**Hand-over after the visit: AC servo motor**

The customer builds belt and coupling axes for a large packaging-machine maker. Their contract is reopened every year, so the motor must fit today's mounting and drive with no change to either. They want 20,000 a year.

**Rating**
- 0.75 kW: 2.39 N m at 3,000 rpm, 7.17 N m peak.
- Continuous rating in 40 °C air, bolted to an aluminium plate 250 x 250 x 6 mm. Insulation class F.
- Belt pull 390 N at the middle of the shaft end, plus 150 N pushing inwards. Bearings to last 20,000 h at 3,000 rpm.

**Fit**
- Machine face: 70 H7 recess, four M6 cap screws on a 90 mm circle, put in from the motor's side. The space is 80 mm square.
- Pulley or coupling: 19 mm bore, 30 mm deep, 6 mm key, M6 end screw. The shaft ends 35 mm in front of the mounting face.
- At most 150 mm behind the mounting face. Outlets no more than 60 mm from the axis, leads aside.
- At most 3 kg.

**Drive**
- Three-phase, 220 V class, 5 A continuous, 15.5 A for 3 s.
- Incremental feedback, 2,500 lines, with index and commutation tracks to suit the motor's poles. All signals are differential; supply is 5 V.
- Two tails of at least 500 mm, ending in the four-way and fifteen-way 4.14 mm pitch plugs that their cables take. The plugs lie in a dry duct.

**Use**
- Wash-down and oil mist: IP65 for the body and shaft.
- Fitters pull on the tails. A damaged tail or feedback unit must be changed with the motor still bolted to the machine.

We have our own winding, machining, press, moulding and assembly shops. Regular suppliers cover castings, forgings, extrusions, sintered parts, sheet work, rubber, plastics, gears, magnets, circuit boards, heat treatment and plating.

---

**What the 80 mm square leaves for the motor**

The machine fixes more than it seems to. Four M6 screws on a 90 mm circle go in from my side, so the body's corners must be cut back along its whole length. With the walls 26 mm from the axis and an R6 inside corner, a 10 mm screw head clears the housing by about 0.75 mm. A stator 74 mm across then leaves 2.25 mm of housing at each corner. I take that as the limit.

A die-cast housing would need draft. Half a degree over 83 mm is 0.7 mm a side, which uses up the screw heads' clearance or comes off the stator. An extrusion has none, so the housing is a sawn length of 6063, bored, between two die-cast A380 shields. Steel is out on mass: the three aluminium pieces come to about 0.54 kg, and in steel they would add 1 kg and take the motor to 3.5 kg.

**Torque from 47 mm of stack**

The rotor is 45.2 mm across over its wrap, in a 46 mm bore, so it runs with 0.4 mm of gap. Rated torque asks for a shear of 2.39 / (2π x 0.0225² x 0.047) = 16 kPa at the gap, and the peak asks for 48 kPa. Both are reasonable for neodymium magnets.

I choose twelve teeth and ten poles. Eight poles would work on the same teeth, but the winding factor falls from 0.93 to 0.87, and cogging comes 24 times a turn instead of 60, so it is coarser. Sixty a turn is one every 6°. I set the two rows of magnets 3° apart, so the main ripple cancels.

Winding decides the length. Through the 3 mm slot openings of a closed core, a needle needs a lane of about 3 mm between coils. That takes some 18 of the 60 mm² that two coils fill. At the same current density the stack grows from 47 to 67 mm, and the motor to 154 mm. So the core is a chain of twelve teeth on 0.6 mm hinges. It is opened flat for winding, then closed and welded. Each coil has 31 turns of 0.85 mm wire, and four in series make a phase. At 5 A the wire carries 5 / 0.567 = 8.8 A/mm².

The sheets are stamped from 0.5 mm electrical steel, 94 for the stator and 94 for the rotor. Glass-filled PPS formers and aramid laminate liners suit class F. The stator is shrunk into the housing with 0.1 mm of interference. Aluminium outgrows steel by about 11.5 µm per metre and kelvin, so the grip lasts to 0.1 / (74 x 11.5e-6) = 118 K above the shop, about 138 °C. At 100 °C, 0.03 mm is left for tolerances. Epoxy potting bonds the ends and carries heat out.

The magnets are glued between small ribs on the core and wrapped in glass tape. At 3,000 rpm each 5.4 g magnet pulls outwards with only 11 N. A brass ring at each end of the stack takes balancing putty.

**Belt pull and the push on the shaft**

The belt acts 29 mm ahead of the front bearing's centre, and the bearings are 77 mm apart. The front one carries 390 x 106 / 77 = 537 N and the rear 147 N. The front bearing must pass over a 19 mm shaft end, so 20 mm is the smallest standard bore: a 6204. With the axial push its equivalent load is about 0.56 x 537 + 2 x 150 = 600 N. Against a catalogue capacity of 12.8 kN that is roughly 50,000 h of fatigue life. A 6202 is ample behind. The C45 shaft sees under 16 MPa in bending, taking 390 N x 29 mm on the 19.4 mm grinding relief. Tripled for notches, that is 48 MPa against some 250 in fatigue.

A wave washer behind the rear bearing gives 60 N of preload. That can't resist 150 N inwards, so the front bearing is fixed both ways: a circlip and collar hold its inner ring, and a screwed steel plate clamps the outer. The plate matters most when hot: at 100 °C the aluminium seat outgrows the ring by 47 x 11.5e-6 x 80 = 0.04 mm, more than its 0.02 mm of interference. The rear outer ring floats, with an O-ring in its seat against creep. Its boss reaches through the connection board, which saves length.

**Feedback that tolerates a warm shaft**

The encoder sits 100 mm from the fixed bearing. If the motor warms by 60 K, housing and shaft grow apart by about 100 x 11.5e-6 x 60 = 0.07 mm. An optical disc running a few tenths from its reader would feel that, and oil mist too. I use a 6 x 2.5 mm diametric magnet in a brass hub, with an angle sensor on a round board. The magnet's face is 2.8 mm from the board, about 1.6 mm from the sensor's package. Six signal pairs and the supply make seven pairs in the lead.

**Two tails that get pulled**

The power lead could be soldered to the winding, but then half a metre of cable hangs on the stator through potting, and a damaged tail scraps the motor. Instead the phases end in a keyed plug, which passes through a window in the housing into a socket on the connection board. The lead lies flat, so the outlet's top is 54 mm from the axis. The cap is open below and drops over the finished lead. A crimped ferrule with a hexagonal rim sits in a pocket and takes pull and twist. The earth core has the most slack, so it goes taut last.

The feedback lead leaves a sloping seat on the rear cover, held by the same kind of ferrule. Slack inside lets the cover lift off before the plug is pulled.

Against water there is a 20 x 30 x 5 lip seal, an O-ring at each shield, and gaskets under the cover and both outlets, squeezed by 20 to 25% to hard stops. Cover, cap and clamp plate are moulded in glass-filled nylon. Seals, bearings, magnets, plugs and screws are bought.

**Order of assembly and service**

The wound stator goes into the hot housing from the front, down to a step, and is potted. The rear shield follows. The rotor is built with both bearings, the retainer and the front flange on it, then guided in as one unit; the retainer's screws are driven past the rotor in the open. Then come the seal, the power outlet, hub, encoder and cover. The power tail changes with two outlet screws, the earth screw and a plug; the feedback tail with its clamp plate, the cover and a plug. The encoder board comes off with three screws, but its zero must then be stored again, with direct current holding the rotor.

**Check against the brief**

- Rated torque and speed: about 0.5 N m/A warm gives 2.5 N m at 5 A, only 5% over 2.39 before iron, seal and bearing drag, so it isn't shown until these are worked out. The winding makes 0.5 / √3 x 314 = 91 V between lines at 3,000 rpm, well inside 220 V. To be tested.
- Peak torque: I estimate 7.2 N m at 15.5 A once the iron saturates, barely over 7.17. This is the thinnest margin; to be tested. If either torque falls short, the stack must grow into the 15 mm of length left.
- Heat: copper loses 3 x 5² x 0.67 = 50 W. I estimate the winding at 120 °C and the frame at 100 °C; class F allows 155 °C, but the phase plug beside it only 125 °C and the encoder's plug 85 °C. Both must change unless their own temperatures, still to be calculated, leave room. To be tested.
- Shaft loads: the shaft and bearings carry them; the front bearing's hold in its hot seat is to be tested. Bearing life: fatigue passes, but hot grease will set the real life: 20,000 h at 100 °C must be checked against its maker's data, then tested.
- Machine face, shaft end and key: met, with 70 h7 spigot, 90 mm circle, 19 h6 over 30.5 mm of the 35 mm end, 6 mm key, M6.
- Length: met, 134.5 of 150 mm over the cover's screw heads. Outlets: met, 54 of 60 mm.
- Mass: about 2.5 kg estimated, inside 3 kg; to be weighed.
- IP65: to be tested. Nitrile seals at a 100 °C frame are near their long-term limit; the shaft seal's lip runs hotter, so it must become fluoro rubber.
- Feedback: wired for six differential tracks and 5 V, but the sensor and line drivers aren't in the model yet and must be chosen for ten poles; accuracy at 2,500 lines to be tested.
- Tails: met, about 560 mm. Their hold against pulling is to be tested.
- Change on the machine: met for both tails. A new encoder board also needs its zero stored with the rotor free to turn; to be tested on a machine.
- 20,000 a year: the pieces suit tooling at that volume; line output is to be proved.

Three more weak spots. The creep O-ring drags with perhaps 27 N, against about 56 N from the washer when warm, so only some 29 N of preload is sure; if the bearings need more, the washer must be stiffer. The phase plug is rated 13 A and the lead's plug 9.5 A, so both rely on the 15.5 A peak being short; their makers must confirm 3 s of it. Each balance ring holds only 183 mm³ of putty, so rotors must come off the bonding fixture nearly true.

design.py (build123d, millimetres) builds the pieces and their assembly, and ends with product, the parts list, where each made piece names the folder of its shop programs. Its other words: bodies: what moves as one, the first standing still; joins: how the copies of a body hold; joints: a tree, each at 0 in the pose drawn; cables: drawn only; order: each copy with the way it comes from, and how far; show: about six seconds of the product at work; part_of: the larger machine; in_place: wound, tied or threaded where it sits; yearly: how many are made in a year; spec: the ratings, loads, sizes and flows of such a product; drives: what moves each axis; tools: tool points with their payload. Part 1 of 3:

FILE: design.py
"""AC servo motor, 80 mm frame, 0.75 kW, ten poles, with an incremental encoder.

Pieces on the motor's axis are built with Z along that axis, pointing to the rear, and Y up.
A station (_AT) is a distance behind the mounting face. Outlines are (x, y) or (x, y, corner radius).
"""

import math

from build123d import *


# Frame
FRAME = 80
HALF = FRAME / 2
RELIEF, RELIEF_R, LOBE_R = 26, 6, 3  # corner reliefs, which clear the mounting bolts
TIE_PCD, TIE_ANGLE = 84, 32  # M4 screws of both shields
TIE_D, TIE_LENGTH, TIE_CLEAR, TIE_THREAD, TIE_DRILL = 4, 16, 4.3, 13, 16
COVER_SCREW = (21.3, 35.3)  # M3, in the other four lobes
COVER_SCREW_D, COVER_SCREW_LENGTH = 3, 40
PITCH = {2.5: 0.45, 3: 0.5, 4: 0.7, 6: 1}  # ISO metric coarse
STOCK = 0.5  # machining stock on the die castings
LEAD_IN = 0.5

# Front flange: IEC 60072 style servo flange, spigot 70 h7, PCD 90
SPIGOT_D, SPIGOT_H, SPIGOT_RELIEF = 70, 3, (1.5, 0.15)  # the relief in the face at its root: wide, deep
BOLT_PCD, BOLT_HOLE = 90, 6.6
FLANGE_T, EAR_T, EAR_R = 11, 8, 7
NOTCH_W, NOTCH_FLOOR = 9.6, 5
POCKET_R, POCKET_RIB, POCKET_DEPTH, POCKET_BLEND = (22, 31), 4, 3, 0.4
FACE_GROOVE_R, FACE_GROOVE_DEPTH = (16.8, 20.2), 2
FLANGE_FLOOR, FLANGE_BOSS_D = 3.5, 55
REGISTER_PLAY, REGISTER_WALL = 0.05, 3.2
RIB_T = 2.2
LOBE_POCKET = [(24.4, 28.6, 0.9), (24.4, 38.2, 1.5), (10, 38.2, 0.9), (18.5, 34, 9)]  # cores out the lobes that have no screw
CORD, CORD_GROOVE_W, CORD_GROOVE_DEPTH, CORD_LAND = 1.5, 2, 1.2, 1  # O-rings and their grooves

# Housing
HOUSING_L = 83
FLUTE_FROM, FLUTE_PITCH, FLUTE_DEPTH, FLUTES = 16, 0.8, 0.25, 5
REAR_BORE = 73  # the step to the stator's seat is its stop
MOUTH = (0.5, 1)  # lead-in for the O-rings, across and along
TIP_RELIEF_D, TIP_RELIEF_DEPTH = 3.3, 5  # for the tips of the cover screws
OUTLET_AT, OUTLET_SCREW_X, OUTLET_SCREW_D, OUTLET_SCREW_LENGTH = 77, 9, 2.5, 10
WINDOW_X, WINDOW = 3, (11.2, 5, 1.75)  # under the power outlet, for the phase plug: wide, long, corner radius
EARTH_X, EARTH_AT, EARTH_D, EARTH_LENGTH = -7.3, 85.5, 3, 5
LUG_T, LUG_NECK, LUG_BARREL_D, LUG_BARREL_L, LUG_TURN = 0.8, 4, 2.6, 3.2, 195
EARTH_WASHER = (3.2, 6, 0.4)  # DIN 6798 A

# Bearings (bore, outside, width, inner ring's outside), seal and retainer
FRONT_BEARING, FRONT_BEARING_AT = (20, 47, 14, 28.6), 4.5  # 6204, fixed
REAR_BEARING, REAR_BEARING_AT = (15, 35, 11, 21.4), 83  # 6202, floating
SEAT_TIGHT, FLANGE_TIGHT, SEAT_PLAY = 0.006, 0.02, 0.01  # k5 on the shaft, N7 in the flange, H7 in the rear shield; these fits need bearings of clearance C3
SEAL_OD, SEAL_W, SEAL_AT, SEAL_TIGHT = 30, 5, -2.8, 0.2
TRACK_D = 19.9  # the seal's track, 20 h11, which the bearing passes without touching
SEAL_STOP_D, RING_RELIEF_D, RING_RELIEF = 28.5, 40, 0.8
RETAINER_OD, RETAINER_BORE, RETAINER_T, RETAINER_NIP = 63, 41, 1.52, 0.2  # the outer ring stands proud of its boss by the nip, so the plate clamps it
RETAINER_PCD, RETAINER_SCREW_D, RETAINER_SCREW_LENGTH, RETAINER_CLEAR = 55, 3, 8, 3.4
RETAINER_POST_D, RETAINER_THREAD, RETAINER_DRILL = 6.4, 7.5, 9
FLANGE_BOSS_END = FRONT_BEARING_AT + FRONT_BEARING[2] - RETAINER_NIP  # and the tip of the flange's register
SHAFT_CLIP = (19, 1.3, 1.2)  # DIN 471 20
WAVE = (29, 35.05, 0.5, 1.7)  # slit wave washer, which clings in its bore: bore, outside, sheet, working height
WAVE_BITE = 0.3  # it is 3 high when free, and presses with 60 N

# Rear shield
SHIELD_AT = FLANGE_T + HOUSING_L
SHIELD_T = 4.5
SHIELD_BOSS_D, SHIELD_FLOOR, SHIELD_HOLE = 42.5, 3.5, 16
SHIELD_REGISTER_L, REGISTER_NOTCH = 6.5, (15, 2.4)  # the notch passes the phase plug: wide, deep
CREEP_RING_AT = REAR_BEARING_AT + REAR_BEARING[2] / 2  # an O-ring in the seat lets the outer ring slide but not creep round
PLATFORM_D, PLATFORM_TOP = 68, 6.5  # centres the cover's gasket
PILOT_D, PILOT_DEPTH = 26, 1.5  # centres the encoder

# Stator
# The core is a chain of twelve teeth on thin hinges. It is opened out flat for winding, then closed, welded, shrunk in and potted.
SHEET, SHEETS = 0.5, 94
STACK_AT, STACK = 29.4, SHEET * SHEETS
STATOR_OD, STATOR_BORE, SHRINK_FIT = 74, 46, 0.1  # tight up to 138 C; the frame reaches 100 C at rated load in air of 40 C
TEETH, TOOTH_W = 12, 6
SLOT_FROM, SLOT_TO, SLOT_OPENING, SLOT_R = 24.2, 33.4, 3, 0.5
HINGE_W, HINGE_HOLE = 0.6, 0.8
LANCE = 0.01  # the yoke is lanced from each slot to its hinge; the cut takes no metal and its faces bear on each other
PEG_R, PEG_D, PEG_L, PEG_HOLE = 34.4, 1.4, 3, 1.5
WELD_NOTCH = 1.2
LINER_T, LINER_OVER, LINER_PLAY = 0.25, 1, 0.02  # it wraps each side of a coil all round, and stands out at both ends
FORMER_BASE, FORMER_H, FORMER_TO = 1.6, 7.2, 35.6
INNER_GUARD, OUTER_GUARD = (23.3, 24.45, 9), (32.1, 33.3, 13)  # from, to, wide
COIL_FROM, COIL_TO, COIL_CORNER, WIRE_D, LINK_R = 24.5, 32.05, 0.6, 0.85, 1.5  # 31 turns a coil, in five layers
PIN_R, PIN_SIDE, PIN_D, PIN_TIGHT, PIN_POST_H, PIN_DEPTH, PIN_OVER = 33.8, 2.4, 1, 0.01, 4.6, 3, 0.8
WIRE_SLOT = 3.2  # round each pin, where the wire comes through the guard and is wrapped on
PIN_SIDES = (-1, 1, -1, 1, 1, -1, 1, -1, 1, -1, -1, 1)  # the pairs on teeth 4 to 9 are wound the other way round, so the board fits one way only
BOARD_T = 1.6
LINK_BOARD_OD, LINK_BOARD_ID, COIL_PAD_HOLE = 72, 46.8, 1.3
PHASE_SOCKET, PHASE_SOCKET_Y, PHASE_PITCH = (11.6, 8.5, 4.2), 28.5, 3  # side entry, three ways
PHASE_PLUG, PHASE_PLUG_DEPTH = (9.6, 14.5, 3.4), 6
RESIN_OVER = 1.8  # over the board; it buries the pins and the tracks

# Rotor
POLES, STAGGER = 10, 3
ROTOR_CORE_D, ROTOR_BORE, ROTOR_TIGHT = 38.8, 22, 0.04
TAB_W, TAB_H, TAB_PLAY = 3.1, 0.8, 0.1  # keys each sheet to the shaft; the rear half of the stack is turned over, which staggers its poles
POLE_RIB_W, POLE_RIB_H = 1, 0.7
MAGNET_T, MAGNET_EDGE, MAGNET_L, GLUE = 3, 1.8, STACK / 2 - 0.1, 0.04
WRAP_T = 0.2
RING_OD, RING_BORE, RING_T, RING_HOLE, RING_PCD = 43, 22.2, 1.9, 3.5, 33

# Shaft: end 19 h6 x 35, key DIN 6885 A 6 x 6 x 25, centre hole DIN 332 D M6
END_D, END_L, END_CHAMFER = 19, 35, 1
END_THREAD_D, END_THREAD_L, END_DRILL, END_SINK = 6, 20, 24, 7
STEP_AT = -3.5  # from the shaft end up to the seal's track
KEY_W, KEY_L, KEYWAY_DEPTH, KEY_HOLE, KEY_ANGLE = 6, 25, 3.5, 3, 25
COLLAR_D, NECK_D, THROAT_D = 26, 20, 12
UNDERCUT_W, UNDERCUT = 1.5, 0.3  # grinding reliefs
TAIL_D, TAIL_L, TAIL_FLAT, TAIL_CENTRE = 8, 5.6, 0.5, 2.5

# Encoder
HUB_AT, HUB_D, HUB_L, HUB_BORE_L, HUB_VENT, HUB_SCREW_Z, HUB_SCREW_D = 103, 15, 9.3, 6, 4, 3, 3
SENSE_D, SENSE_T = 6, 2.5
CARRIER_AT = SHIELD_AT + PLATFORM_TOP
CARRIER_OD, CARRIER_H, CARRIER_WALL, CARRIER_POST_D = 47, 14.6, 2, 6.4
ENCODER_PCD, ENCODER_ANGLE, ENCODER_SCREW_D, ENCODER_SCREW_LENGTH, ENCODER_HOLE = 47, 30, 2.5, 20, 2.7
ENCODER_BOARD_D = 55
SOCKET, SOCKET_Y = (22, 5, 4.3), 17  # JST GH, 15 ways, side entry

# Encoder cover
COVER_GASKET_T, COVER_GAP = 2, 1.5  # stops on the cover set the gap
COVER_AT = SHIELD_AT + SHIELD_T + COVER_GAP
COVER_L, COVER_WALL, COVER_DRAFT, COVER_RELIEF_R = 31, 2.5, 0.6, 8
COVER_NOTCH, COVER_NOTCH_R, COVER_NOTCH_DEPTH = (31, 17), 5, 5.5  # room for the heads of the shield screws
COVER_HOLE, COVER_WASHER = 3.3, (3.2, 7, 0.5)  # ISO 7089
HOOD_W, HOOD_FOOT, HOOD_SLOPE, SEAT_L, HOOD_END, HOOD_TAIL = 23, 40.8, 27, 17, 34.2, 44.3
HOOD_HOLE, HOOD_HOLE_DEPTH = 9.5, 12  # squeezes the gasket's sleeve on the lead
HOOD_UNDER, HOOD_WALL, RECESS_TO = 35, 1.4, 7.5
CLAMP_L, CLAMP_T, CLAMP_SCREW_X = 18.6, 2.4, 9.2  # it overhangs the hood's ridge
CLAMP_GASKET_T, CLAMP_GAP = 1.5, 1.2
CLAMP_SCREW_D, CLAMP_SCREW_LENGTH, CLAMP_HOLE, CLAMP_PILOT = 2.2, 8, 2.5, (1.9, 5.8)
CLAMP_STOP_D, CLAMP_STOP, SLEEVE_L, SLEEVE_GRIP = 2.2, (9.2, 6), 3, 0.7  # four pegs set the gap
FERRULE_D, FERRULE_L, FERRULE_RIM, CRIMP = 8.2, 2.6, (10, 1.2), 0.4  # the rim is a hexagon: across flats, thick
FERRULE_PLAY = 0.1

# Power outlet
GASKET_T, GASKET_GAP = 1.6, 1.2  # brass sleeves on the screws and three feet set the gap
CAP_W, CAP_FRONT, CAP_H, CAP_BAND, CAP_TOP_W, CAP_TOP_L, CAP_WALL = 26, 9.5, 12.8, 4.3, 20, 17, 2
CAP_NOTCH_W, CAP_FLOOR, CAP_NOTCH_WALL, CAP_DRAFT, POCKET_DRAFT = 6.4, 4.5, 1.3, 1.5, 0.6
LIMITER, LIMITER_FLANGE = (2.7, 4), (5.8, 0.8)  # bore and outside; across and thick
CAP_CABLE_Z, CAP_CABLE_HOLE = 5.4, 8.6  # open below, so that the cap drops over the finished lead
GROMMET_RIM, GROMMET_GRIP, GROMMET_TIGHT = (11.6, 1.7), 0.2, 0.24
ANCHOR_W, ANCHOR_RIB = 15.6, 1.4  # the block that holds grommet and ferrule, and the rib between them
FRONT_FOOT, REAR_FOOT = (2, 2.4), (4, 1.1)
EARTH_LOOP, EARTH_LOOP_R, CORE_RISE = (-5.2, 6, 4.7), 4.7, 0.8  # the earth core's slack loop, and the phases' rise over the lead

# Leads and plugs: AMP Mini-Universal MATE-N-LOK, 4.14 pitch
LEAD_D, CORE_D, BUNDLE_D = 7, 1.5, 3.4
WAY_PITCH, SILO_W, SILO_L, PLUG_L = 4.14, 3.5, 10, 23.7
SHELL, SHELL_NECK, SHELL_COLLAR, SHELL_TAPER = (24.5, 16, 22), (20, 13), 2, 14  # the feedback plug's hood, of two equal shells
SHELL_SCREW, SHELL_SCREW_LENGTH, PLUG_SUNK, PLUG_LIP = (6.5, 6), 8, 6, (0.5, 0.8)
SERVICE_LOOP_R, SERVICE_LOOP_AT = 24, 124.5  # slack in the cover, to lift it off and reach the plug
SHRINK_L, SHRINK_WALL, SHRINK_NECK = 35, 0.4, (4.4, 2.5, 8)  # the neck on the cores: bore, taper, length
MARKER_D, MARKER_L, MARKER_GAP = 3.5, 9, 0.8
TIE_WIRE = 1.2

# Places in the hank of leads
POWER_END, POWER_WAY = (0, 30, 130.5), (-0.63, 0.74, 0.25)
POWER_PLUG_AT, POWER_PLUG_WAY, POWER_WIDE = (-9.5, 49.5, 133), (-0.28, 0.96, 0.08), (-1, -0.3, 0)
FEEDBACK_END, FEEDBACK_WAY, FEEDBACK_WIDE = (30.5, 11, 120), (-0.14, 0.97, 0.19), (0.59, 0, 0.81)
HANK_TIE, HANK_WAY = (30, -1, 111), (0.58, -0.8, -0.18)
POWER_HANK = [
    (3, 53, 88.5), (10, 37, 94), (15, 22, 100.5), (20.5, 7, 104), (25.5, -9.5, 106), (30, -26.5, 103.5), (36.5, -38.5, 99.5),
    (47.5, -45.5, 96.5), (61, -45, 96), (71, -36.5, 95), (72, -23.5, 96.5), (63.5, -13, 100), (49.5, -10, 106), (36, -7, 111),
    (24.5, 0.5, 112.5), (14, 10.5, 109.5), (7, 23, 109), (3, 36.5, 111.5), (3.5, 50, 114.5), (9.5, 62.5, 118.5), (20.5, 69, 123),
    (34, 67.5, 125.5), (44, 58.5, 122.5), (46, 45, 118.5), (42, 31, 116.5), (36.5, 17.5, 113), (36, 6, 105), (43, -2, 95),
    (54, -10.5, 89.5), (62.5, -20.5, 91), (65, -29, 100), (60.5, -31, 111), (50.5, -25.5, 118), (37.5, -15, 121.5)]
FEEDBACK_HANK = [
    (1, 96.5, 97), (4, 82.5, 98.8), (7, 65, 99.5), (11.5, 49, 99), (19, 33.5, 98), (24.5, 16.5, 99.5), (30.5, -0.5, 101),
    (37, -13.5, 97.5), (47, -27.5, 90.5), (54.5, -39.5, 87.5), (57, -51.5, 92), (53, -59, 101.5), (43.5, -57.5, 111),
    (35, -48, 116.5), (32, -34.5, 117), (29, -17.5, 115.5), (21.5, -6, 115.5), (12.5, 5, 116.5), (10, 20.5, 116), (10, 42.5, 114),
    (15, 56, 115), (25.5, 61, 119), (36.5, 56, 123.5), (43, 43.5, 125.5), (44.5, 29, 123.5), (41, 12, 117.5), (39.5, 1, 109.5),
    (43.5, -8.5, 100), (52, -21, 92), (62, -28.5, 87.5), (75, -30.5, 88), (83.5, -25.5, 94.5), (83, -16.5, 102), (73, -9, 107.5),
    (58.5, -7.5, 110.5), (41, -6, 117)]
TIE_LOOP = [(6.5, 11.5, 0.8), (-4, 14.8, 0.8), (-14.2, 6, 0.5), (-10.3, -8, 0), (0.7, -14, 0), (12.3, -9.7, -0.5), (16.6, 3.7, -0.8), (11.5, 8, -0.8)]
TIE_TWIST, TIE_LEAN, TIE_TAILS = (10, 10.8, 0), 55, [(17, 20, 0), (15, 15, 2.5), (14, 13.5, 6), (11, 10.5, 9.5)]

UP = (Align.CENTER, Align.CENTER, Align.MIN)


def tan(degrees):
    return math.tan(math.radians(degrees))


def polar(r, degrees):
    return r * math.cos(math.radians(degrees)), r * math.sin(math.radians(degrees))


def turn(points, degrees):
    c, s = polar(1, degrees)
    return [(x * c - y * s, x * s + y * c, *r) for x, y, *r in points]


def around(points, count):
    return [p for k in range(count) for p in turn(points, k * 360 / count)]


def sketch(points, plane=Plane.XY):
    """A closed outline with its corner radii, as a face on that plane."""
    with BuildSketch() as flat:
        clockwise = sum(a[0] * b[1] - a[1] * b[0] for a, b in zip(points, [*points[1:], points[0]])) < 0
        Polygon(*[p[:2] for p in (points[::-1] if clockwise else points)], align=None)
        for radius in sorted({p[2] for p in points if len(p) > 2}):
            corners = [Vector(p[:2]) for p in points if p[2:] == (radius,)]
            fillet([v for v in flat.vertices() if any((Vector(v) - c).length < 1e-6 for c in corners)], radius)
    return plane * flat.sketch


def inset(points, by):
    """An anticlockwise outline with every side moved in by that much."""
    moved = []
    for before, (x, y, *radius), after in zip([points[-1], *points], points, [*points[1:], points[0]]):
        a, b = (Vector(x, y) - Vector(before[:2])).normalized(), (Vector(after[:2]) - Vector(x, y)).normalized()
        shift = Vector(-a.Y - b.Y, a.X + b.X) * (by / (1 + a.dot(b)))
        moved.append((x + shift.X, y + shift.Y, *[r - by * math.copysign(1, a.cross(b).Z) for r in radius]))
    return moved


def drafted(points, z0, z1, degrees):
    """The two sections to loft for an outline at z0 whose walls lean in by the draft on their way to z1."""
    return [sketch(points, Plane.XY.offset(z0)), sketch(inset(points, abs(z1 - z0) * tan(degrees)), Plane.XY.offset(z1))]


def section(points):
    """Half a section (radius, z), ready to revolve."""
    return sketch(points, Plane.XZ)


def box_outline(x0, y0, x1, y1, *radius):
    return [(x0, y0, *radius), (x1, y0, *radius), (x1, y1, *radius), (x0, y1, *radius)]


def hexagon(across):
    """With two flats looking along X."""
    return around([(0, across / math.sqrt(3))], 6)


def frame_outline(relief_r=RELIEF_R):
    return around([(HALF, RELIEF, LOBE_R), (RELIEF, RELIEF, relief_r), (RELIEF, HALF, LOBE_R)], 4)


TIE_HOLES = around([polar(TIE_PCD / 2, TIE_ANGLE)], 4)
BOLT_HOLES = around([polar(BOLT_PCD / 2, 45)], 4)
COVER_HOLES = around([COVER_SCREW], 4)
ENCODER_HOLES = around([polar(ENCODER_PCD / 2, ENCODER_ANGLE)], 3)
TOOTH_PITCH = 360 / TEETH
TOOTH_ANGLES = [(k + 0.5) * TOOTH_PITCH for k in range(TEETH)]
RETAINER_HOLES = around([polar(RETAINER_PCD / 2, 45)], 4)
PEGS = [polar(PEG_R, a) for a in TOOTH_ANGLES]
WELDS = [polar(STATOR_OD / 2, a) for a in TOOTH_ANGLES]  # a seam on the back of each tooth
PINS = [turn([(PIN_R, side * PIN_SIDE)], a)[0] for side, a in zip(PIN_SIDES, TOOTH_ANGLES)]
STACK_END = STACK_AT + STACK
LINK_BOARD_AT = STACK_END + FORMER_H
WINDOW_AT = LINK_BOARD_AT + BOARD_T + PHASE_SOCKET[2] / 2
ENCODER_BOARD_AT = CARRIER_AT + CARRIER_H
CROWN_R = ROTOR_CORE_D / 2 + MAGNET_T


def register(bore, face, way, length):
    """A shield's register with its O-ring groove, from the joint face to its tip; way is its direction along Z."""
    r, z = (bore - REGISTER_PLAY) / 2, lambda depth: face + way * depth
    floor, far = bore / 2 - CORD_GROOVE_DEPTH, CORD_LAND + CORD_GROOVE_W
    return [(r, face), (r, z(CORD_LAND)), (floor, z(CORD_LAND)), (floor, z(far)), (r, z(far)), (r, z(length - LEAD_IN)), (r - LEAD_IN, z(length))]


# ---------------------------------------------------------------- end shields and housing

SPIGOT_PROFILE = [(SPIGOT_D / 2 - LEAD_IN, -SPIGOT_H), (SPIGOT_D / 2, LEAD_IN - SPIGOT_H), (SPIGOT_D / 2, SPIGOT_RELIEF[1]),
                  (SPIGOT_D / 2 + SPIGOT_RELIEF[0] / 2, SPIGOT_RELIEF[1]), (SPIGOT_D / 2 + SPIGOT_RELIEF[0], 0)]
FLANGE_REGISTER = register(STATOR_OD, FLANGE_T, 1, FLANGE_BOSS_END - FLANGE_T)
SEAL_PROFILE = [(SEAL_OD / 2 + 0.3, -SPIGOT_H), (SEAL_OD / 2, 0.5 - SPIGOT_H), (SEAL_OD / 2, SEAL_AT + SEAL_W), (SEAL_STOP_D / 2, SEAL_AT + SEAL_W)]
RETAINER_AT = FRONT_BEARING_AT + FRONT_BEARING[2]
FLANGE_SEAT_R = (FRONT_BEARING[1] - FLANGE_TIGHT) / 2
FRONT_SEAT_PROFILE = [(FLANGE_SEAT_R + LEAD_IN, FLANGE_BOSS_END), (FLANGE_SEAT_R, FLANGE_BOSS_END - LEAD_IN), (FLANGE_SEAT_R, FRONT_BEARING_AT),
                      (RING_RELIEF_D / 2, FRONT_BEARING_AT), (RING_RELIEF_D / 2, FRONT_BEARING_AT - RING_RELIEF), (SEAL_STOP_D / 2, FRONT_BEARING_AT - RING_RELIEF)]


def spigot_pocket():
    with BuildPart() as pocket:
        for depth, flare in ((-STOCK, POCKET_BLEND + STOCK), (POCKET_BLEND, 0), (POCKET_DEPTH, 0)):
            lean = depth * tan(10) - flare * tan(30)
            with BuildSketch(Plane.XY.offset(depth - SPIGOT_H)) as level:
                Circle(POCKET_R[1] - lean)
                Circle(POCKET_R[0] + lean, mode=Mode.SUBTRACT)
                with Locations(((POCKET_RIB / 2 + lean) * math.sqrt(2), 0)):
                    Rectangle(HALF, HALF, rotation=-45, align=(Align.MIN, Align.MIN), mode=Mode.INTERSECT)
                fillet(level.vertices(), 2.2 - lean)
        loft(ruled=True)
        fillet(pocket.faces().sort_by(Axis.Z)[-1].edges(), 1.2)
    return pocket.part


def lobe_pockets():
    with BuildPart() as pockets:
        with BuildSketch(Plane.XY.offset(FLANGE_T + STOCK)):
            with PolarLocations(0, 4):
                add(sketch(LOBE_POCKET))
        extrude(amount=FLANGE_FLOOR - FLANGE_T - STOCK, taper=3)
    return pockets.part


def front_flange_casting():
    front, tip, seat = -SPIGOT_H - STOCK, FLANGE_BOSS_END + STOCK, FRONT_BEARING[1] / 2
    boss, outer, inner = FLANGE_BOSS_D / 2, STATOR_OD / 2, STATOR_OD / 2 - REGISTER_WALL
    x, y = TIE_HOLES[0]
    with BuildPart() as casting:
        loft(drafted(box_outline(-HALF, -HALF, HALF, HALF, EAR_R), EAR_T, -STOCK, 1.5), ruled=True)
        chamfer(casting.faces().sort_by(Axis.Z)[0].edges(), STOCK + 0.4)
        loft(drafted(frame_outline(), EAR_T, FLANGE_T + STOCK, 2), ruled=True)
        revolve(section([(0, front), (SPIGOT_D / 2 + 0.35, front), (SPIGOT_D / 2 + STOCK, -STOCK), (outer + STOCK, FLANGE_T), (outer + 0.25, tip), (0, tip)]), Axis.Z)
        revolve(section([(inner, tip), (inner - 0.65, FLANGE_FLOOR, 1.5), (boss + 0.3, FLANGE_FLOOR, 1.5), (boss - 0.3, tip)]), Axis.Z, mode=Mode.SUBTRACT)
        with Locations(*[(x, y, FLANGE_FLOOR - 1) for x, y in RETAINER_HOLES]):
            Cone(RETAINER_POST_D / 2 + 0.5, RETAINER_POST_D / 2, tip - FLANGE_FLOOR + 1, align=UP)
        with BuildSketch(Plane.XY.offset(FLANGE_FLOOR - 1)):
            with PolarLocations((boss + inner) / 2, 8):
                Rectangle(inner - boss + 2, RIB_T + 0.4)
        extrude(amount=FLANGE_T - FLANGE_FLOOR + 2, taper=2)  # ribs from boss to register
        floor = FRONT_BEARING_AT + STOCK
        revolve(section([(0, front), (SEAL_OD / 2 - 0.3, front), (SEAL_OD / 2 - 0.6, SEAL_AT + SEAL_W - STOCK), (SEAL_STOP_D / 2 - 0.4, SEAL_AT + SEAL_W - STOCK / 2),
                         (SEAL_STOP_D / 2 - 0.5, FLANGE_FLOOR), (SEAL_STOP_D / 2 - 0.4, floor - RING_RELIEF), (RING_RELIEF_D / 2 - 1, floor - RING_RELIEF),
                         (RING_RELIEF_D / 2 - 0.3, floor), (seat - 0.85, floor, 0.8), (seat - 0.3, tip), (0, tip)]), Axis.Z, mode=Mode.SUBTRACT)
        r0, r1 = FACE_GROOVE_R
        revolve(section([(r0, front), (r0 + 0.45, FACE_GROOVE_DEPTH - SPIGOT_H, 1), (r1 - 0.45, FACE_GROOVE_DEPTH - SPIGOT_H, 1), (r1, front)]), Axis.Z, mode=Mode.SUBTRACT)
        with PolarLocations(0, 4):
            add(spigot_pocket(), mode=Mode.SUBTRACT)
        with BuildSketch(Plane.XY.offset(-STOCK)):
            with PolarLocations(0, 4), Locations((x + NOTCH_W / 2, y)):
                SlotCenterToCenter(NOTCH_W, NOTCH_W + 0.4)
        extrude(amount=NOTCH_FLOOR + STOCK, taper=4, mode=Mode.SUBTRACT)
        with Locations(*[(x, y, -STOCK) for x, y in BOLT_HOLES]):
            Cone(BOLT_HOLE / 2 - 0.15, BOLT_HOLE / 2 - 0.6, EAR_T + STOCK, align=UP, mode=Mode.SUBTRACT)
        add(lobe_pockets(), mode=Mode.SUBTRACT)
    return casting.part


def make_front_flange():
    below, above = -SPIGOT_H - 1, FLANGE_BOSS_END + 1
    with BuildPart() as flange:
        add(front_flange_casting())
        revolve(section([(0, below), (FRAME, below), (FRAME, 0), *SPIGOT_PROFILE[::-1], *SEAL_PROFILE, *FRONT_SEAT_PROFILE[::-1], (0, FLANGE_BOSS_END)]), Axis.Z, mode=Mode.SUBTRACT)
        revolve(section([(FRAME, FLANGE_T), *FLANGE_REGISTER, (0, FLANGE_BOSS_END), (0, above), (FRAME, above)]), Axis.Z, mode=Mode.SUBTRACT)
        with Locations(*[(x, y, FLANGE_BOSS_END) for x, y in RETAINER_HOLES]):
            Hole(RETAINER_SCREW_D / 2, RETAINER_THREAD)
            Hole((RETAINER_SCREW_D - PITCH[RETAINER_SCREW_D]) / 2, RETAINER_DRILL)
        with Locations(*BOLT_HOLES):
            Hole(BOLT_HOLE / 2)
        with Locations(*TIE_HOLES):
            Hole(TIE_CLEAR / 2)
    return flange.part


def make_bearing_retainer():
    with BuildPart() as retainer:
        Cylinder(RETAINER_OD / 2, RETAINER_T, align=UP)
        Hole(RETAINER_BORE / 2)
        with Locations(*RETAINER_HOLES):
            Hole(RETAINER_CLEAR / 2)
    return retainer.part


REAR_SEAT_R, REAR_BOSS_END = (REAR_BEARING[1] + SEAT_PLAY) / 2, REAR_BEARING_AT - SHIELD_AT
WAVE_SEAT = REAR_BOSS_END + REAR_BEARING[2] + WAVE[3]
REAR_SEAT_PROFILE = [(REAR_SEAT_R + LEAD_IN, REAR_BOSS_END), (REAR_SEAT_R, REAR_BOSS_END + LEAD_IN), (REAR_SEAT_R, WAVE_SEAT), (SHIELD_HOLE / 2, WAVE_SEAT)]
SHIELD_REGISTER = register(REAR_BORE, 0, -1, SHIELD_REGISTER_L)
CREEP_GROOVE = (REAR_SEAT_R + CORD_GROOVE_DEPTH, CREEP_RING_AT - SHIELD_AT - CORD_GROOVE_W / 2)  # radius of its floor, front wall
PLATFORM_PROFILE = [(PLATFORM_D / 2 - LEAD_IN, PLATFORM_TOP), (PLATFORM_D / 2, PLATFORM_TOP - LEAD_IN), (PLATFORM_D / 2, SHIELD_T)]
PILOT_PROFILE = [(PILOT_D / 2 + 0.3, PLATFORM_TOP), (PILOT_D / 2, PLATFORM_TOP - 0.3), (PILOT_D / 2, PLATFORM_TOP - PILOT_DEPTH), (SHIELD_HOLE / 2, PLATFORM_TOP - PILOT_DEPTH)]


def rear_shield_casting():
    boss, outer, inner, top = SHIELD_BOSS_D / 2, REAR_BORE / 2, REAR_BORE / 2 - REGISTER_WALL, PLATFORM_TOP + STOCK
    tip, (notch_w, notch_depth) = -SHIELD_REGISTER_L, REGISTER_NOTCH
    with BuildPart() as casting:
        loft(drafted(frame_outline(), -STOCK, SHIELD_T + STOCK, 2), ruled=True)
        revolve(section([(0, tip), (outer + 0.25, tip), (outer + STOCK, -STOCK), (PLATFORM_D / 2 + STOCK, SHIELD_T + STOCK), (PLATFORM_D / 2 + 0.35, top), (0, top)]), Axis.Z)
        revolve(section([(inner, tip), (inner - 0.4, SHIELD_FLOOR - 3, 1.5), (inner - 3.3, SHIELD_FLOOR, 1.5), (boss + 0.4, SHIELD_FLOOR, 1.5), (boss - 0.1, tip)]), Axis.Z, mode=Mode.SUBTRACT)
        revolve(section([(0, tip), (boss - 0.1, tip), (boss - 0.3, REAR_BOSS_END), (0, REAR_BOSS_END)]), Axis.Z)
        notch = [(-notch_w / 2 - 1, tip - 1), (notch_w / 2 + 1, tip - 1), (notch_w / 2, tip + notch_depth, 1), (-notch_w / 2, tip + notch_depth, 1)]
        extrude(sketch(notch, Plane((WINDOW_X, HALF, 0), x_dir=(1, 0, 0), z_dir=(0, -1, 0))), HALF / 3, mode=Mode.SUBTRACT)
        with BuildSketch(Plane.XY.offset(SHIELD_FLOOR + 0.5)):
            with PolarLocations((boss + inner) / 2, 6, ENCODER_ANGLE):
                Rectangle(inner - boss + 1, RIB_T + 0.4)
            with Locations(*ENCODER_HOLES):
                Circle(ENCODER_SCREW_D + 0.7)
        extrude(amount=-5, taper=3)  # ribs, and bosses for the encoder screws
        floor, recess = WAVE_SEAT - STOCK, PLATFORM_TOP - PILOT_DEPTH + STOCK
        revolve(section([(0, REAR_BOSS_END), (REAR_SEAT_R - 0.3, REAR_BOSS_END), (REAR_SEAT_R - 0.8, floor, 0.8), (SHIELD_HOLE / 2 - 0.3, floor), (SHIELD_HOLE / 2 - 0.5, SHIELD_FLOOR),
                         (SHIELD_HOLE / 2 - 0.3, recess), (PILOT_D / 2 - 0.6, recess), (PILOT_D / 2 - 0.4, top), (0, top)]), Axis.Z, mode=Mode.SUBTRACT)
    return casting.part


def make_rear_shield():
    below, above = REAR_BOSS_END - 1, PLATFORM_TOP + 1
    with BuildPart() as shield:
        add(rear_shield_casting())
        revolve(section([(0, above), (FRAME, above), (FRAME, SHIELD_T), *PLATFORM_PROFILE[::-1], *PILOT_PROFILE, *REAR_SEAT_PROFILE[::-1], (0, REAR_BOSS_END)]), Axis.Z, mode=Mode.SUBTRACT)
        revolve(section([(FRAME, 0), *SHIELD_REGISTER, (SHIELD_REGISTER[-1][0], below), (FRAME, below)]), Axis.Z, mode=Mode.SUBTRACT)
        with Locations((0, 0, CREEP_GROOVE[1])):
            Cylinder(CREEP_GROOVE[0], CORD_GROOVE_W, align=UP, mode=Mode.SUBTRACT)
        with Locations(*TIE_HOLES):
            Hole(TIE_CLEAR / 2)
        with Locations(*COVER_HOLES):
            Hole(COVER_SCREW_D / 2)
        with Locations(*ENCODER_HOLES):
            Hole(ENCODER_SCREW_D / 2)
    return shield.part


STATOR_STOP = STACK_END - FLANGE_T
BORE_PROFILE = [(STATOR_OD / 2 + MOUTH[0], 0), (STATOR_OD / 2, MOUTH[1]), (STATOR_OD / 2, STATOR_STOP), (REAR_BORE / 2, STATOR_STOP),
                (REAR_BORE / 2, HOUSING_L - MOUTH[1]), (REAR_BORE / 2 + MOUTH[0], HOUSING_L)]
OUTLET_HOLES = [(side * OUTLET_SCREW_X, HALF, OUTLET_AT - FLANGE_T) for side in (-1, 1)]
EARTH_HOLE, WINDOW_MIDDLE = (EARTH_X, HALF, EARTH_AT - FLANGE_T), (WINDOW_X, HALF, WINDOW_AT - FLANGE_T)
TOP_THREADS = [*[(p, OUTLET_SCREW_D) for p in OUTLET_HOLES], (EARTH_HOLE, EARTH_D)]


def housing_outline():
    band = [(HALF - FLUTE_DEPTH * (k % 2), FLUTE_FROM + k * FLUTE_PITCH / 2) for k in range(2 * FLUTES + 1)]
    return around([*[(x, -y) for x, y in band[::-1]], *band, *frame_outline()[:6]], 2)


def make_housing():
    with BuildPart() as housing:
        extrude(sketch(housing_outline()), HOUSING_L)
        revolve(section([(0, 0), *BORE_PROFILE, (0, HOUSING_L)]), Axis.Z, mode=Mode.SUBTRACT)
        for end in (Plane.XY.reverse(), Plane.XY.offset(HOUSING_L)):
            with Locations(*[Plane(end.origin + Vector(p), z_dir=end.z_dir) for p in TIE_HOLES]):
                Hole(TIE_D / 2, TIE_THREAD)
                Hole((TIE_D - PITCH[TIE_D]) / 2, TIE_DRILL)
        with Locations(*[(x, y, HOUSING_L) for x, y in COVER_HOLES]):
            Hole(TIP_RELIEF_D / 2, TIP_RELIEF_DEPTH)
        for place, d in TOP_THREADS:
            with Locations(Plane(place, z_dir=(0, 1, 0))):
                Hole(d / 2, HALF / 4)
        with BuildSketch(Plane(WINDOW_MIDDLE, x_dir=(1, 0, 0), z_dir=(0, 1, 0))):
            RectangleRounded(*WINDOW)
        extrude(amount=-HALF / 4, mode=Mode.SUBTRACT)
    return housing.part


# ---------------------------------------------------------------- stator

def slot_half_width(r, lining=0.0):
    """Half the width of a slot at r along its middle, inside a lining of that thickness."""
    return r * tan(TOOTH_PITCH / 2) - (TOOTH_W / 2 + lining) / polar(1, TOOTH_PITCH / 2)[0]


def slot_outline(start):
    """One slot about the X axis, from its opening at the radius start."""
    side = [(start, SLOT_OPENING / 2), (SLOT_FROM, SLOT_OPENING / 2), (SLOT_FROM, slot_half_width(SLOT_FROM), SLOT_R), (SLOT_TO, slot_half_width(SLOT_TO), SLOT_R)]
    return [(x, -y, *r) for x, y, *r in side] + side[::-1]


HINGE_R = (STATOR_OD + SHRINK_FIT - HINGE_HOLE) / 2 - HINGE_W
HINGE_HOLES = around([(HINGE_R, 0)], TEETH)[1:]
SEAM = [(HINGE_R, 0), (HALF - 2, 0)]  # in place of the first hinge, a notch parts the chain's two ends and takes their weld
LANCES = [turn([(SLOT_TO - 1, 0), (HINGE_R - HINGE_HOLE / 4, 0)], k * TOOTH_PITCH) for k in range(TEETH)]


def make_stator_lamination():
    with BuildPart() as lamination:
        with BuildSketch():
            Circle((STATOR_OD + SHRINK_FIT) / 2)
            Circle(STATOR_BORE / 2, mode=Mode.SUBTRACT)
            with PolarLocations(0, TEETH):
                add(sketch(slot_outline(STATOR_BORE / 2 - 1)), mode=Mode.SUBTRACT)
            with Locations(*PEGS):
                Circle(PEG_HOLE / 2, mode=Mode.SUBTRACT)
            with Locations(*WELDS):
                Circle(WELD_NOTCH / 2, mode=Mode.SUBTRACT)
            with Locations(*HINGE_HOLES):
                Circle(HINGE_HOLE / 2, mode=Mode.SUBTRACT)
            SlotArc(Edge.make_line(*SEAM), HINGE_HOLE, mode=Mode.SUBTRACT)
            with PolarLocations(SLOT_TO - 1, TEETH):
                Rectangle(HINGE_R - SLOT_TO + 1, LANCE, align=(Align.MIN, Align.CENTER), mode=Mode.SUBTRACT)
        extrude(amount=SHEET)
    return lamination.part


def liner_line(depth):
    """The liner's course round one side of a coil, in the half slot above the X axis, that far in from the steel."""
    near, far, middle = SLOT_FROM + depth, SLOT_TO - depth, LINER_PLAY + depth
    radius = SLOT_R + 0.05 - depth
    return [(near, middle), (far, middle), (far, slot_half_width(far, depth), radius), (near, slot_half_width(near, depth), radius)]


def make_slot_liner():
    with BuildPart() as liner:
        extrude(sketch(liner_line(0)), STACK / 2 + LINER_OVER, both=True)
        extrude(sketch(liner_line(LINER_T)), STACK / 2 + LINER_OVER, both=True, mode=Mode.SUBTRACT)
    return liner.part


CORE_W = TOOTH_W + 2 * (LINER_T + LINER_PLAY)  # what a coil is wound round
FORMER_PARTING = LINER_OVER + 0.1  # below it the liners' ends lie beside the former
FORMER_DRAFT = 0.7
PIN_SEATS = [(PIN_R, side * PIN_SIDE) for side in (-1, 1)]


def make_front_former():
    """For one end of one tooth, about the X axis."""
    half = TOOTH_W / 2 - LINER_PLAY
    saddle = Plane.YZ.offset(INNER_GUARD[0] + 0.1)
    with BuildPart() as former:
        extrude(sketch([(-half, 0), (half, 0), (half, FORMER_BASE, 0.45), (-half, FORMER_BASE, 0.45)], saddle), FORMER_TO - saddle.origin.X)
        for near, far, wide in (INNER_GUARD, OUTER_GUARD):
            loft(drafted(box_outline(near, -wide / 2, far, wide / 2, 0.3), FORMER_PARTING, FORMER_H, FORMER_DRAFT), ruled=True)
        with BuildSketch():
            with Locations((PEG_R, 0)):
                Circle(PEG_D / 2)
        extrude(amount=-PEG_L, taper=1)
    return former.part


def make_rear_former():
    """The front former with a post for the terminal pin, which takes the seat on the side where the wire leaves the coil."""
    half = PIN_SIDE + WIRE_SLOT / 2 + 0.1
    with BuildPart() as former:
        add(make_front_former())
        loft(drafted(box_outline(OUTER_GUARD[0] + 0.3, -half, FORMER_TO - 0.2, half, 0.5), FORMER_PARTING, PIN_POST_H, FORMER_DRAFT), ruled=True)
        with Locations(*[(x, y, PIN_POST_H) for x, y in PIN_SEATS]):
            Hole((PIN_D - PIN_TIGHT) / 2, PIN_DEPTH)
            Box(2 * WIRE_SLOT, WIRE_SLOT, FORMER_H, align=UP, mode=Mode.SUBTRACT)
    return former.part


PIN_FOOT = PIN_POST_H - PIN_DEPTH
PIN_L = FORMER_H + BOARD_T + PIN_OVER - PIN_FOOT


def make_terminal_pin():
    with BuildPart() as pin:
        Cylinder(PIN_D / 2, PIN_L, align=UP)
        chamfer(pin.edges().filter_by(GeomType.CIRCLE), 0.3)
    return pin.part


def coil_depth(r):
    return r * tan(TOOTH_PITCH / 2) - (LINER_T + 2 * LINER_PLAY) / polar(1, TOOTH_PITCH / 2)[0] - CORE_W / 2


def coil_body():
    """A coil's outside, as a solid."""
    with BuildPart() as body:
        for r in (COIL_FROM, COIL_TO):
            with BuildSketch(Plane.YZ.offset(r)):
                RectangleRounded(CORE_W + 2 * coil_depth(r), STACK + 2 * (FORMER_BASE + coil_depth(r)), COIL_CORNER + coil_depth(r))
        loft(ruled=True)
    return body.part


def make_coil():
    """About the X axis, with the middle of the stack at z = 0."""
    with BuildPart() as coil:
        add(coil_body())
        with BuildSketch(Plane.YZ):
            RectangleRounded(CORE_W, STACK + 2 * FORMER_BASE, COIL_CORNER)
        extrude(amount=HALF, mode=Mode.SUBTRACT)
    return coil.part


def make_connection_board():
    with BuildPart() as board:
        with BuildSketch():
            Circle(LINK_BOARD_OD / 2)
            Circle(LINK_BOARD_ID / 2, mode=Mode.SUBTRACT)
            with Locations(*PINS):
                Circle(COIL_PAD_HOLE / 2, mode=Mode.SUBTRACT)
        extrude(amount=BOARD_T)
    return board.part


RESIN_AT, RESIN_END = STACK_AT - FORMER_H, LINK_BOARD_AT + BOARD_T + RESIN_OVER


def make_stator_resin():
    """Poured under vacuum in the housing, round a mandrel and a dummy plug. It also fills the slots between the turns"""
    bore, (socket_w, socket_l, socket_h) = STATOR_BORE / 2, PHASE_SOCKET
    with BuildPart() as resin:
        revolve(section(box_outline(bore, RESIN_AT, STATOR_OD / 2, STACK_AT)), Axis.Z)
        revolve(section(box_outline(bore, STACK_END, REAR_BORE / 2, RESIN_END)), Axis.Z)
        with BuildSketch(Plane.XY.offset(STACK_AT)):
            with PolarLocations(bore, TEETH):
                Rectangle(SLOT_FROM - bore, SLOT_OPENING, align=(Align.MIN, Align.CENTER))
        extrude(amount=STACK)
        with BuildSketch(Plane.XY.offset(STACK_AT - LINER_OVER)):
            with PolarLocations(0, TEETH):
                add(sketch([(r, side * slot_half_width(r, -2 * LINER_PLAY)) for r, side in ((SLOT_FROM, -1), (SLOT_TO, -1), (SLOT_TO, 1), (SLOT_FROM, 1))]))
        extrude(amount=STACK + 2 * LINER_OVER, mode=Mode.SUBTRACT)
        for piece, place in ((coil_body(), Pos(0, 0, STACK_AT + STACK / 2)), (make_front_former(), Pos(0, 0, STACK_AT) * Rot(180, 0, 0)), (make_rear_former(), Pos(0, 0, STACK_END))):
            with PolarLocations(0, TEETH, TOOTH_ANGLES[0]), Locations(place):
                add(piece, mode=Mode.SUBTRACT)
        with Locations((0, 0, LINK_BOARD_AT)):
            add(make_tube(LINK_BOARD_ID, LINK_BOARD_OD, BOARD_T), mode=Mode.SUBTRACT)
        with Locations(*[(x, y, STACK_END + PIN_FOOT) for x, y in PINS]):
            Cylinder(PIN_D / 2 + LINER_PLAY, PIN_L, align=UP, mode=Mode.SUBTRACT)
        with Locations((WINDOW_X, PHASE_SOCKET_Y, LINK_BOARD_AT + BOARD_T)):
            Box(socket_w, socket_l, socket_h, align=UP, mode=Mode.SUBTRACT)
            Box(WINDOW[0] - 1, HALF, socket_h, align=(Align.CENTER, Align.MIN, Align.MIN), mode=Mode.SUBTRACT)
    return resin.solids().sort_by(SortBy.VOLUME)[-1]


PLUG_FLOOR = PHASE_SOCKET[1] / 2 - PHASE_PLUG_DEPTH
PLUG_TOP = PLUG_FLOOR + PHASE_PLUG[1]
PHASE_WAYS = [k * PHASE_PITCH for k in (1, 0, -1)]


def phase_plug_outline(more=0.0):
    """Two corners are cut off as its key."""
    x, y, key = PHASE_PLUG[0] / 2 + more, PHASE_PLUG[2] / 2 + more, 0.8
    return [(key - x, -y), (x - key, -y), (x, key - y), (x, y), (-x, y), (-x, key - y)]


def phase_plane(y):
    """Across the plug's way in the socket, whose mouth looks along +Y."""
    return Plane((0, y, PHASE_SOCKET[2] / 2), x_dir=(-1, 0, 0), z_dir=(0, 1, 0))


def make_phase_socket():
    with BuildPart() as socket:
        Box(*PHASE_SOCKET, align=UP)
        extrude(sketch(phase_plug_outline(-0.02), phase_plane(PLUG_FLOOR)), PHASE_PLUG_DEPTH, mode=Mode.SUBTRACT)
        chamfer(socket.faces().sort_by(Axis.Y)[-1].inner_wires()[0].edges(), 0.2)
    return socket.part


def make_phase_plug():
    with BuildPart() as plug:
        extrude(sketch(phase_plug_outline(), phase_plane(PLUG_FLOOR)), PHASE_PLUG[1])
        chamfer(plug.faces().sort_by(Axis.Y)[0].edges(), 0.3)
        with Locations(phase_plane(PLUG_TOP)), Locations(*[(x, 0) for x in PHASE_WAYS]):
            Hole(CORE_D / 2 + 0.1, PHASE_PLUG_DEPTH)
    return plug.part


# ---------------------------------------------------------------- rotor

SEAT_END = STACK_END + RING_T
TAIL_END = HUB_AT + TAIL_L
FRONT_SEAT_R, ROTOR_SEAT_R, REAR_JOURNAL_R = (FRONT_BEARING[0] + SEAT_TIGHT) / 2, (ROTOR_BORE + ROTOR_TIGHT) / 2, (REAR_BEARING[0] + SEAT_TIGHT) / 2
SHAFT_FRONT = [(END_D / 2 - END_CHAMFER, -END_L), (END_D / 2, END_CHAMFER - END_L), (END_D / 2, STEP_AT - 1), (TRACK_D / 2, STEP_AT), (TRACK_D / 2, FRONT_BEARING_AT - SHAFT_CLIP[1]),
               (FRONT_SEAT_R, FRONT_BEARING_AT), (FRONT_SEAT_R, RETAINER_AT), (COLLAR_D / 2 - 0.3, RETAINER_AT), (COLLAR_D / 2, RETAINER_AT + 0.3), (COLLAR_D / 2, STACK_AT - RING_T)]
SHAFT_REAR = [(ROTOR_SEAT_R, STACK_AT - RING_T), (ROTOR_SEAT_R, SEAT_END + 0.5), (NECK_D / 2, SEAT_END + 3), (NECK_D / 2, REAR_BEARING_AT), (REAR_JOURNAL_R, REAR_BEARING_AT),
              (REAR_JOURNAL_R, SHIELD_AT), (REAR_JOURNAL_R - LEAD_IN, SHIELD_AT + 1), (THROAT_D / 2, SHIELD_AT + 1), (THROAT_D / 2, HUB_AT), (TAIL_D / 2 - 0.01, HUB_AT),
              (TAIL_D / 2 - 0.01, TAIL_END - LEAD_IN), (TAIL_D / 2 - LEAD_IN, TAIL_END)]
# floor diameter, front wall and width: the circlip's groove and two grinding reliefs
SHAFT_GROOVES = [(SHAFT_CLIP[0], FRONT_BEARING_AT - SHAFT_CLIP[1], SHAFT_CLIP[1]), (FRONT_BEARING[0] - 2 * UNDERCUT, RETAINER_AT - UNDERCUT_W, UNDERCUT_W),
                 (REAR_BEARING[0] - 2 * UNDERCUT, REAR_BEARING_AT, UNDERCUT_W)]
KEYWAY_FLOOR, KEYWAY_W = END_D / 2 - KEYWAY_DEPTH, KEY_W - 0.02  # P9

TAB_GROOVE_FLOOR, TAB_GROOVE_W, TAB_GROOVE_END = ROTOR_BORE / 2 - TAB_H - TAB_PLAY, TAB_W + TAB_PLAY, SEAT_END + 5


def make_shaft():
    with BuildPart() as shaft:
        revolve(section([(0, -END_L), *SHAFT_FRONT, *SHAFT_REAR, (0, TAIL_END)]), Axis.Z)
        for d, z, width in SHAFT_GROOVES:
            revolve(section(box_outline(d / 2, z, COLLAR_D, z + width)), Axis.Z, mode=Mode.SUBTRACT)
        with Locations(Plane((0, 0, -END_L), z_dir=(0, 0, -1))):
            CounterSinkHole(END_THREAD_D / 2, END_SINK / 2, END_THREAD_L, 60)
            Hole((END_THREAD_D - PITCH[END_THREAD_D]) / 2, END_DRILL)
        depth = TAIL_CENTRE / 2 / tan(30)
        with Locations((0, 0, TAIL_END - depth)):
            Cone(0, TAIL_CENTRE / 2, depth, align=UP, mode=Mode.SUBTRACT)
        with BuildSketch(Plane.YZ.offset(KEYWAY_FLOOR)):
            with Locations((0, -END_L)):
                SlotOverall(2 * KEY_L, KEYWAY_W, rotation=90)
        extrude(amount=KEY_W, mode=Mode.SUBTRACT)
        with BuildSketch(Plane.YZ.offset(TAB_GROOVE_FLOOR)):
            SlotCenterPoint((0, (STACK_AT + TAB_GROOVE_END) / 2), (0, STACK_AT), TAB_GROOVE_W)
        extrude(amount=2 * TAB_H, mode=Mode.SUBTRACT)
        with Locations((TAIL_D / 2 - TAIL_FLAT, 0, HUB_AT + 1)):
            Box(TAIL_D, TAIL_D, TAIL_L, align=(Align.MIN, Align.CENTER, Align.MIN), mode=Mode.SUBTRACT)
    return shaft.part

def make_rotor_lamination():
    with BuildPart() as lamination:
        with BuildSketch():
            Circle(ROTOR_CORE_D / 2)
            with PolarLocations(ROTOR_CORE_D / 2, POLES, 180 / POLES - STAGGER / 2):
                RectangleRounded(2 * POLE_RIB_H, POLE_RIB_W, 0.25)
            Circle(ROTOR_BORE / 2, mode=Mode.SUBTRACT)
            with Locations((ROTOR_BORE / 2, 0)):
                RectangleRounded(2 * TAB_H, TAB_W, 0.25)
        extrude(amount=SHEET)
    return lamination.part


def make_magnet():
    inner = ROTOR_CORE_D / 2 + GLUE
    half = 180 / POLES - math.degrees((POLE_RIB_W / 2 + 0.08) / inner)
    with BuildPart() as magnet:
        with BuildSketch():
            with BuildLine():
                seat = ThreePointArc(polar(inner, -half), (inner, 0), polar(inner, half))
                crown = ThreePointArc(polar(inner + MAGNET_EDGE, -half), (CROWN_R, 0), polar(inner + MAGNET_EDGE, half))
                Line(seat @ 0, crown @ 0)
                Line(seat @ 1, crown @ 1)
            make_face()
        extrude(amount=MAGNET_L, dir=(0, 0, 1))
    return magnet.part


def make_tube(bore, outside, length):
    with BuildPart() as tube:
        Cylinder(outside / 2, length, align=UP)
        Hole(bore / 2)
    return tube.part


RING_HOLES = around([(RING_PCD / 2, 0)], POLES)


def make_balance_ring():
    with BuildPart() as ring:
        Cylinder(RING_OD / 2, RING_T, align=UP)
        Hole(RING_BORE / 2)
        with Locations(*RING_HOLES):
            Hole(RING_HOLE / 2)
    return ring.part


# ---------------------------------------------------------------- encoder

SENSE_POCKET = SENSE_D + 2 * GLUE
HUB_CHAMFER = 0.3


def make_magnet_hub():
    r, c, bore, pocket = HUB_D / 2, HUB_CHAMFER, TAIL_D / 2, SENSE_POCKET / 2
    with BuildPart() as hub:
        revolve(section([(bore + c, 0), (r - c, 0), (r, c), (r, HUB_L - c), (r - c, HUB_L), (pocket + c, HUB_L), (pocket, HUB_L - c), (pocket, HUB_L - SENSE_T),
                         (HUB_VENT / 2, HUB_L - SENSE_T), (HUB_VENT / 2, HUB_BORE_L), (bore, HUB_BORE_L), (bore, c)]), Axis.Z)
        with Locations(Plane.YZ.offset(r)), Locations((0, HUB_SCREW_Z)):
            Hole(HUB_SCREW_D / 2, r)
    return hub.part


def make_encoder_carrier():
    outer, inner, lean, spigot = CARRIER_OD / 2, CARRIER_OD / 2 - CARRIER_WALL, CARRIER_H * tan(1), PILOT_D / 2 - 0.03
    with BuildPart() as carrier:
        revolve(section([(spigot - CARRIER_WALL + 0.05, CARRIER_WALL), (spigot - CARRIER_WALL, 0.3 - PILOT_DEPTH), (spigot - 0.3, 0.3 - PILOT_DEPTH), (spigot, 0.6 - PILOT_DEPTH), (spigot, 0),
                         (outer, 0), (outer - lean, CARRIER_H), (inner, CARRIER_H), (inner - lean, CARRIER_WALL, 1)]), Axis.Z)
        with Locations(*ENCODER_HOLES):
            Cone(CARRIER_POST_D / 2, CARRIER_POST_D / 2 - lean, CARRIER_H, align=UP)
            Cone(ENCODER_HOLE / 2, ENCODER_HOLE / 2 + lean * 0.6, CARRIER_H, align=UP, mode=Mode.SUBTRACT)
    return carrier.part


def make_encoder_board():
    with BuildPart() as board:
        Cylinder(ENCODER_BOARD_D / 2, BOARD_T, align=UP)
        with Locations(*ENCODER_HOLES):
            Hole(ENCODER_HOLE / 2)
    return board.part


def make_encoder_socket():
    w, length, h = SOCKET
    with BuildPart() as socket:
        Box(w, length, h, align=UP)
        with Locations((0, 1, 0.6)):
            Box(w - 2, length, h - 1.2, align=UP, mode=Mode.SUBTRACT)
            with Locations((w / 3, 0, 0)):
                Box(1, length, h, align=UP, mode=Mode.SUBTRACT)  # keyway
    return socket.part


def make_encoder_plug():
    w, length, h = SOCKET
    with BuildPart() as plug:
        with Locations((0, 1 - length / 2, 0.6)):
            Box(w - 2 + 0.04, length + 2, h - 1.2, align=(Align.CENTER, Align.MIN, Align.MIN))
            with Locations((w / 3, 0, 0)):
                Box(0.8, length + 2, h - 0.6, align=(Align.CENTER, Align.MIN, Align.MIN))  # key
    return plug.part


# ---------------------------------------------------------------- cover and outlets

RIDGE, SEAT_MIDDLE = [(z, HOOD_FOOT + y) for z, y in (polar(SEAT_L, HOOD_SLOPE), polar(CLAMP_L / 2, HOOD_SLOPE))]  # z and y of the hood's highest edge, and of the lead
HOOD_SEAT = Plane((0, *SEAT_MIDDLE[::-1]), x_dir=(1, 0, 0), z_dir=(0, *polar(1, -HOOD_SLOPE)))
SIDE_VIEW = Plane((0, 0, 0), x_dir=(0, 0, 1), z_dir=(-1, 0, 0))  # sketches in (z, y)
COVER_STOP = [COVER_SCREW, (RELIEF - 0.2, COVER_SCREW[1]), (RELIEF - 0.2, HALF - 0.2, LOBE_R), (COVER_SCREW[0], HALF - 0.2)]
CLAMP_SCREWS = [(-CLAMP_SCREW_X, 0), (CLAMP_SCREW_X, 0)]


def cover_body():
    """The cover's outside, as a solid."""
    with BuildPart() as hood:
        extrude(sketch([(0, HOOD_UNDER - 1), (HOOD_END, HOOD_UNDER), (HOOD_END, HOOD_TAIL), RIDGE, (0, HOOD_FOOT)], SIDE_VIEW), HOOD_W, both=True)
        loft(drafted(box_outline(-HOOD_W / 2, 0, HOOD_W / 2, FRAME), 0, HOOD_END, COVER_DRAFT), ruled=True, mode=Mode.INTERSECT)
    with BuildPart() as body:
        loft(drafted(frame_outline(COVER_RELIEF_R), 0, COVER_L, COVER_DRAFT), ruled=True)
        fillet(body.faces().sort_by(Axis.Z)[-1].edges(), 0.6)
        add(hood.part)
        with BuildSketch():
            with PolarLocations(0, 4):
                add(sketch(COVER_STOP))
        extrude(amount=-COVER_GAP)
    return body.part


def cover_room():
    """All that is hollow from the mouth: the encoder's room, the notches with their cored lobes, and the screw holes."""
    (nx, ny), (sx, sy), inner, web = COVER_NOTCH, COVER_SCREW, HALF - COVER_WALL, 2.2
    quarter = [(inner, ny - web, 1.5), (nx - web, ny - web, COVER_NOTCH_R), (nx - web, RELIEF - 3.6, 1.5), (sx - 0.8, nx - 0.4, 1.5), (sx - 4, nx - 0.4, 2), (sx - 4, inner, 1.5)]
    notch = [(nx, ny, COVER_NOTCH_R), (HALF + 2, ny), (HALF + 2, nx), (nx, nx)]
    lobe = box_outline(nx + 0.9, ny + 0.9, inner + 0.2, RELIEF - web, 2.8)
    with BuildPart() as room:
        loft(drafted(around(quarter, 4), 0, COVER_L - COVER_WALL, COVER_DRAFT), ruled=True)
        fillet(room.faces().sort_by(Axis.Z)[-1].edges(), 1)
        for angle in range(0, 360, 90):
            loft(drafted(turn(notch, angle), 0, COVER_NOTCH_DEPTH, 1), ruled=True)
            loft(drafted(turn(lobe, angle), COVER_NOTCH_DEPTH, COVER_L - COVER_WALL, COVER_DRAFT), ruled=True)
        with Locations(*[(x, y, -COVER_GAP) for x, y in COVER_HOLES]):
            Cone(COVER_HOLE / 2 + COVER_L * tan(0.55), COVER_HOLE / 2, COVER_L + COVER_GAP, align=UP)
    return room.part


def hood_recess():
    """Cores the hood out from behind, outside the sealed room. It leaves the seat whole, and a boss round the lead's bore and each screw."""
    half, floor, roof = HOOD_W / 2 - COVER_WALL, HALF - COVER_L * tan(COVER_DRAFT), HOOD_TAIL - HOOD_WALL
    with BuildPart() as recess:
        loft(drafted(box_outline(-half, floor, half, roof, 0.5), HOOD_END, RECESS_TO, COVER_DRAFT), ruled=True)
        with BuildSketch(HOOD_SEAT):
            for (x, y), d in (((0, 0), HOOD_HOLE), *[(p, CLAMP_PILOT[0]) for p in CLAMP_SCREWS]):
                SlotCenterPoint((x, y + CLAMP_L / 2), (x, y), d + 2 * HOOD_WALL)
        extrude(amount=-HOOD_HOLE_DEPTH, taper=2, mode=Mode.SUBTRACT)
        loft(drafted(box_outline(-half, HOOD_UNDER - 3, half, roof, 0.5), HOOD_END, COVER_L, COVER_DRAFT), ruled=True)
    return recess.part


def make_encoder_cover():
    with BuildPart() as cover:
        add(cover_body())
        for hollow in (cover_room(), hood_recess()):
            add(hollow, mode=Mode.SUBTRACT)
        with Locations(HOOD_SEAT):
            Hole(HOOD_HOLE / 2, HOOD_HOLE_DEPTH)
            with Locations(*CLAMP_SCREWS):
                Hole(CLAMP_PILOT[0] / 2, CLAMP_PILOT[1])
    return cover.part
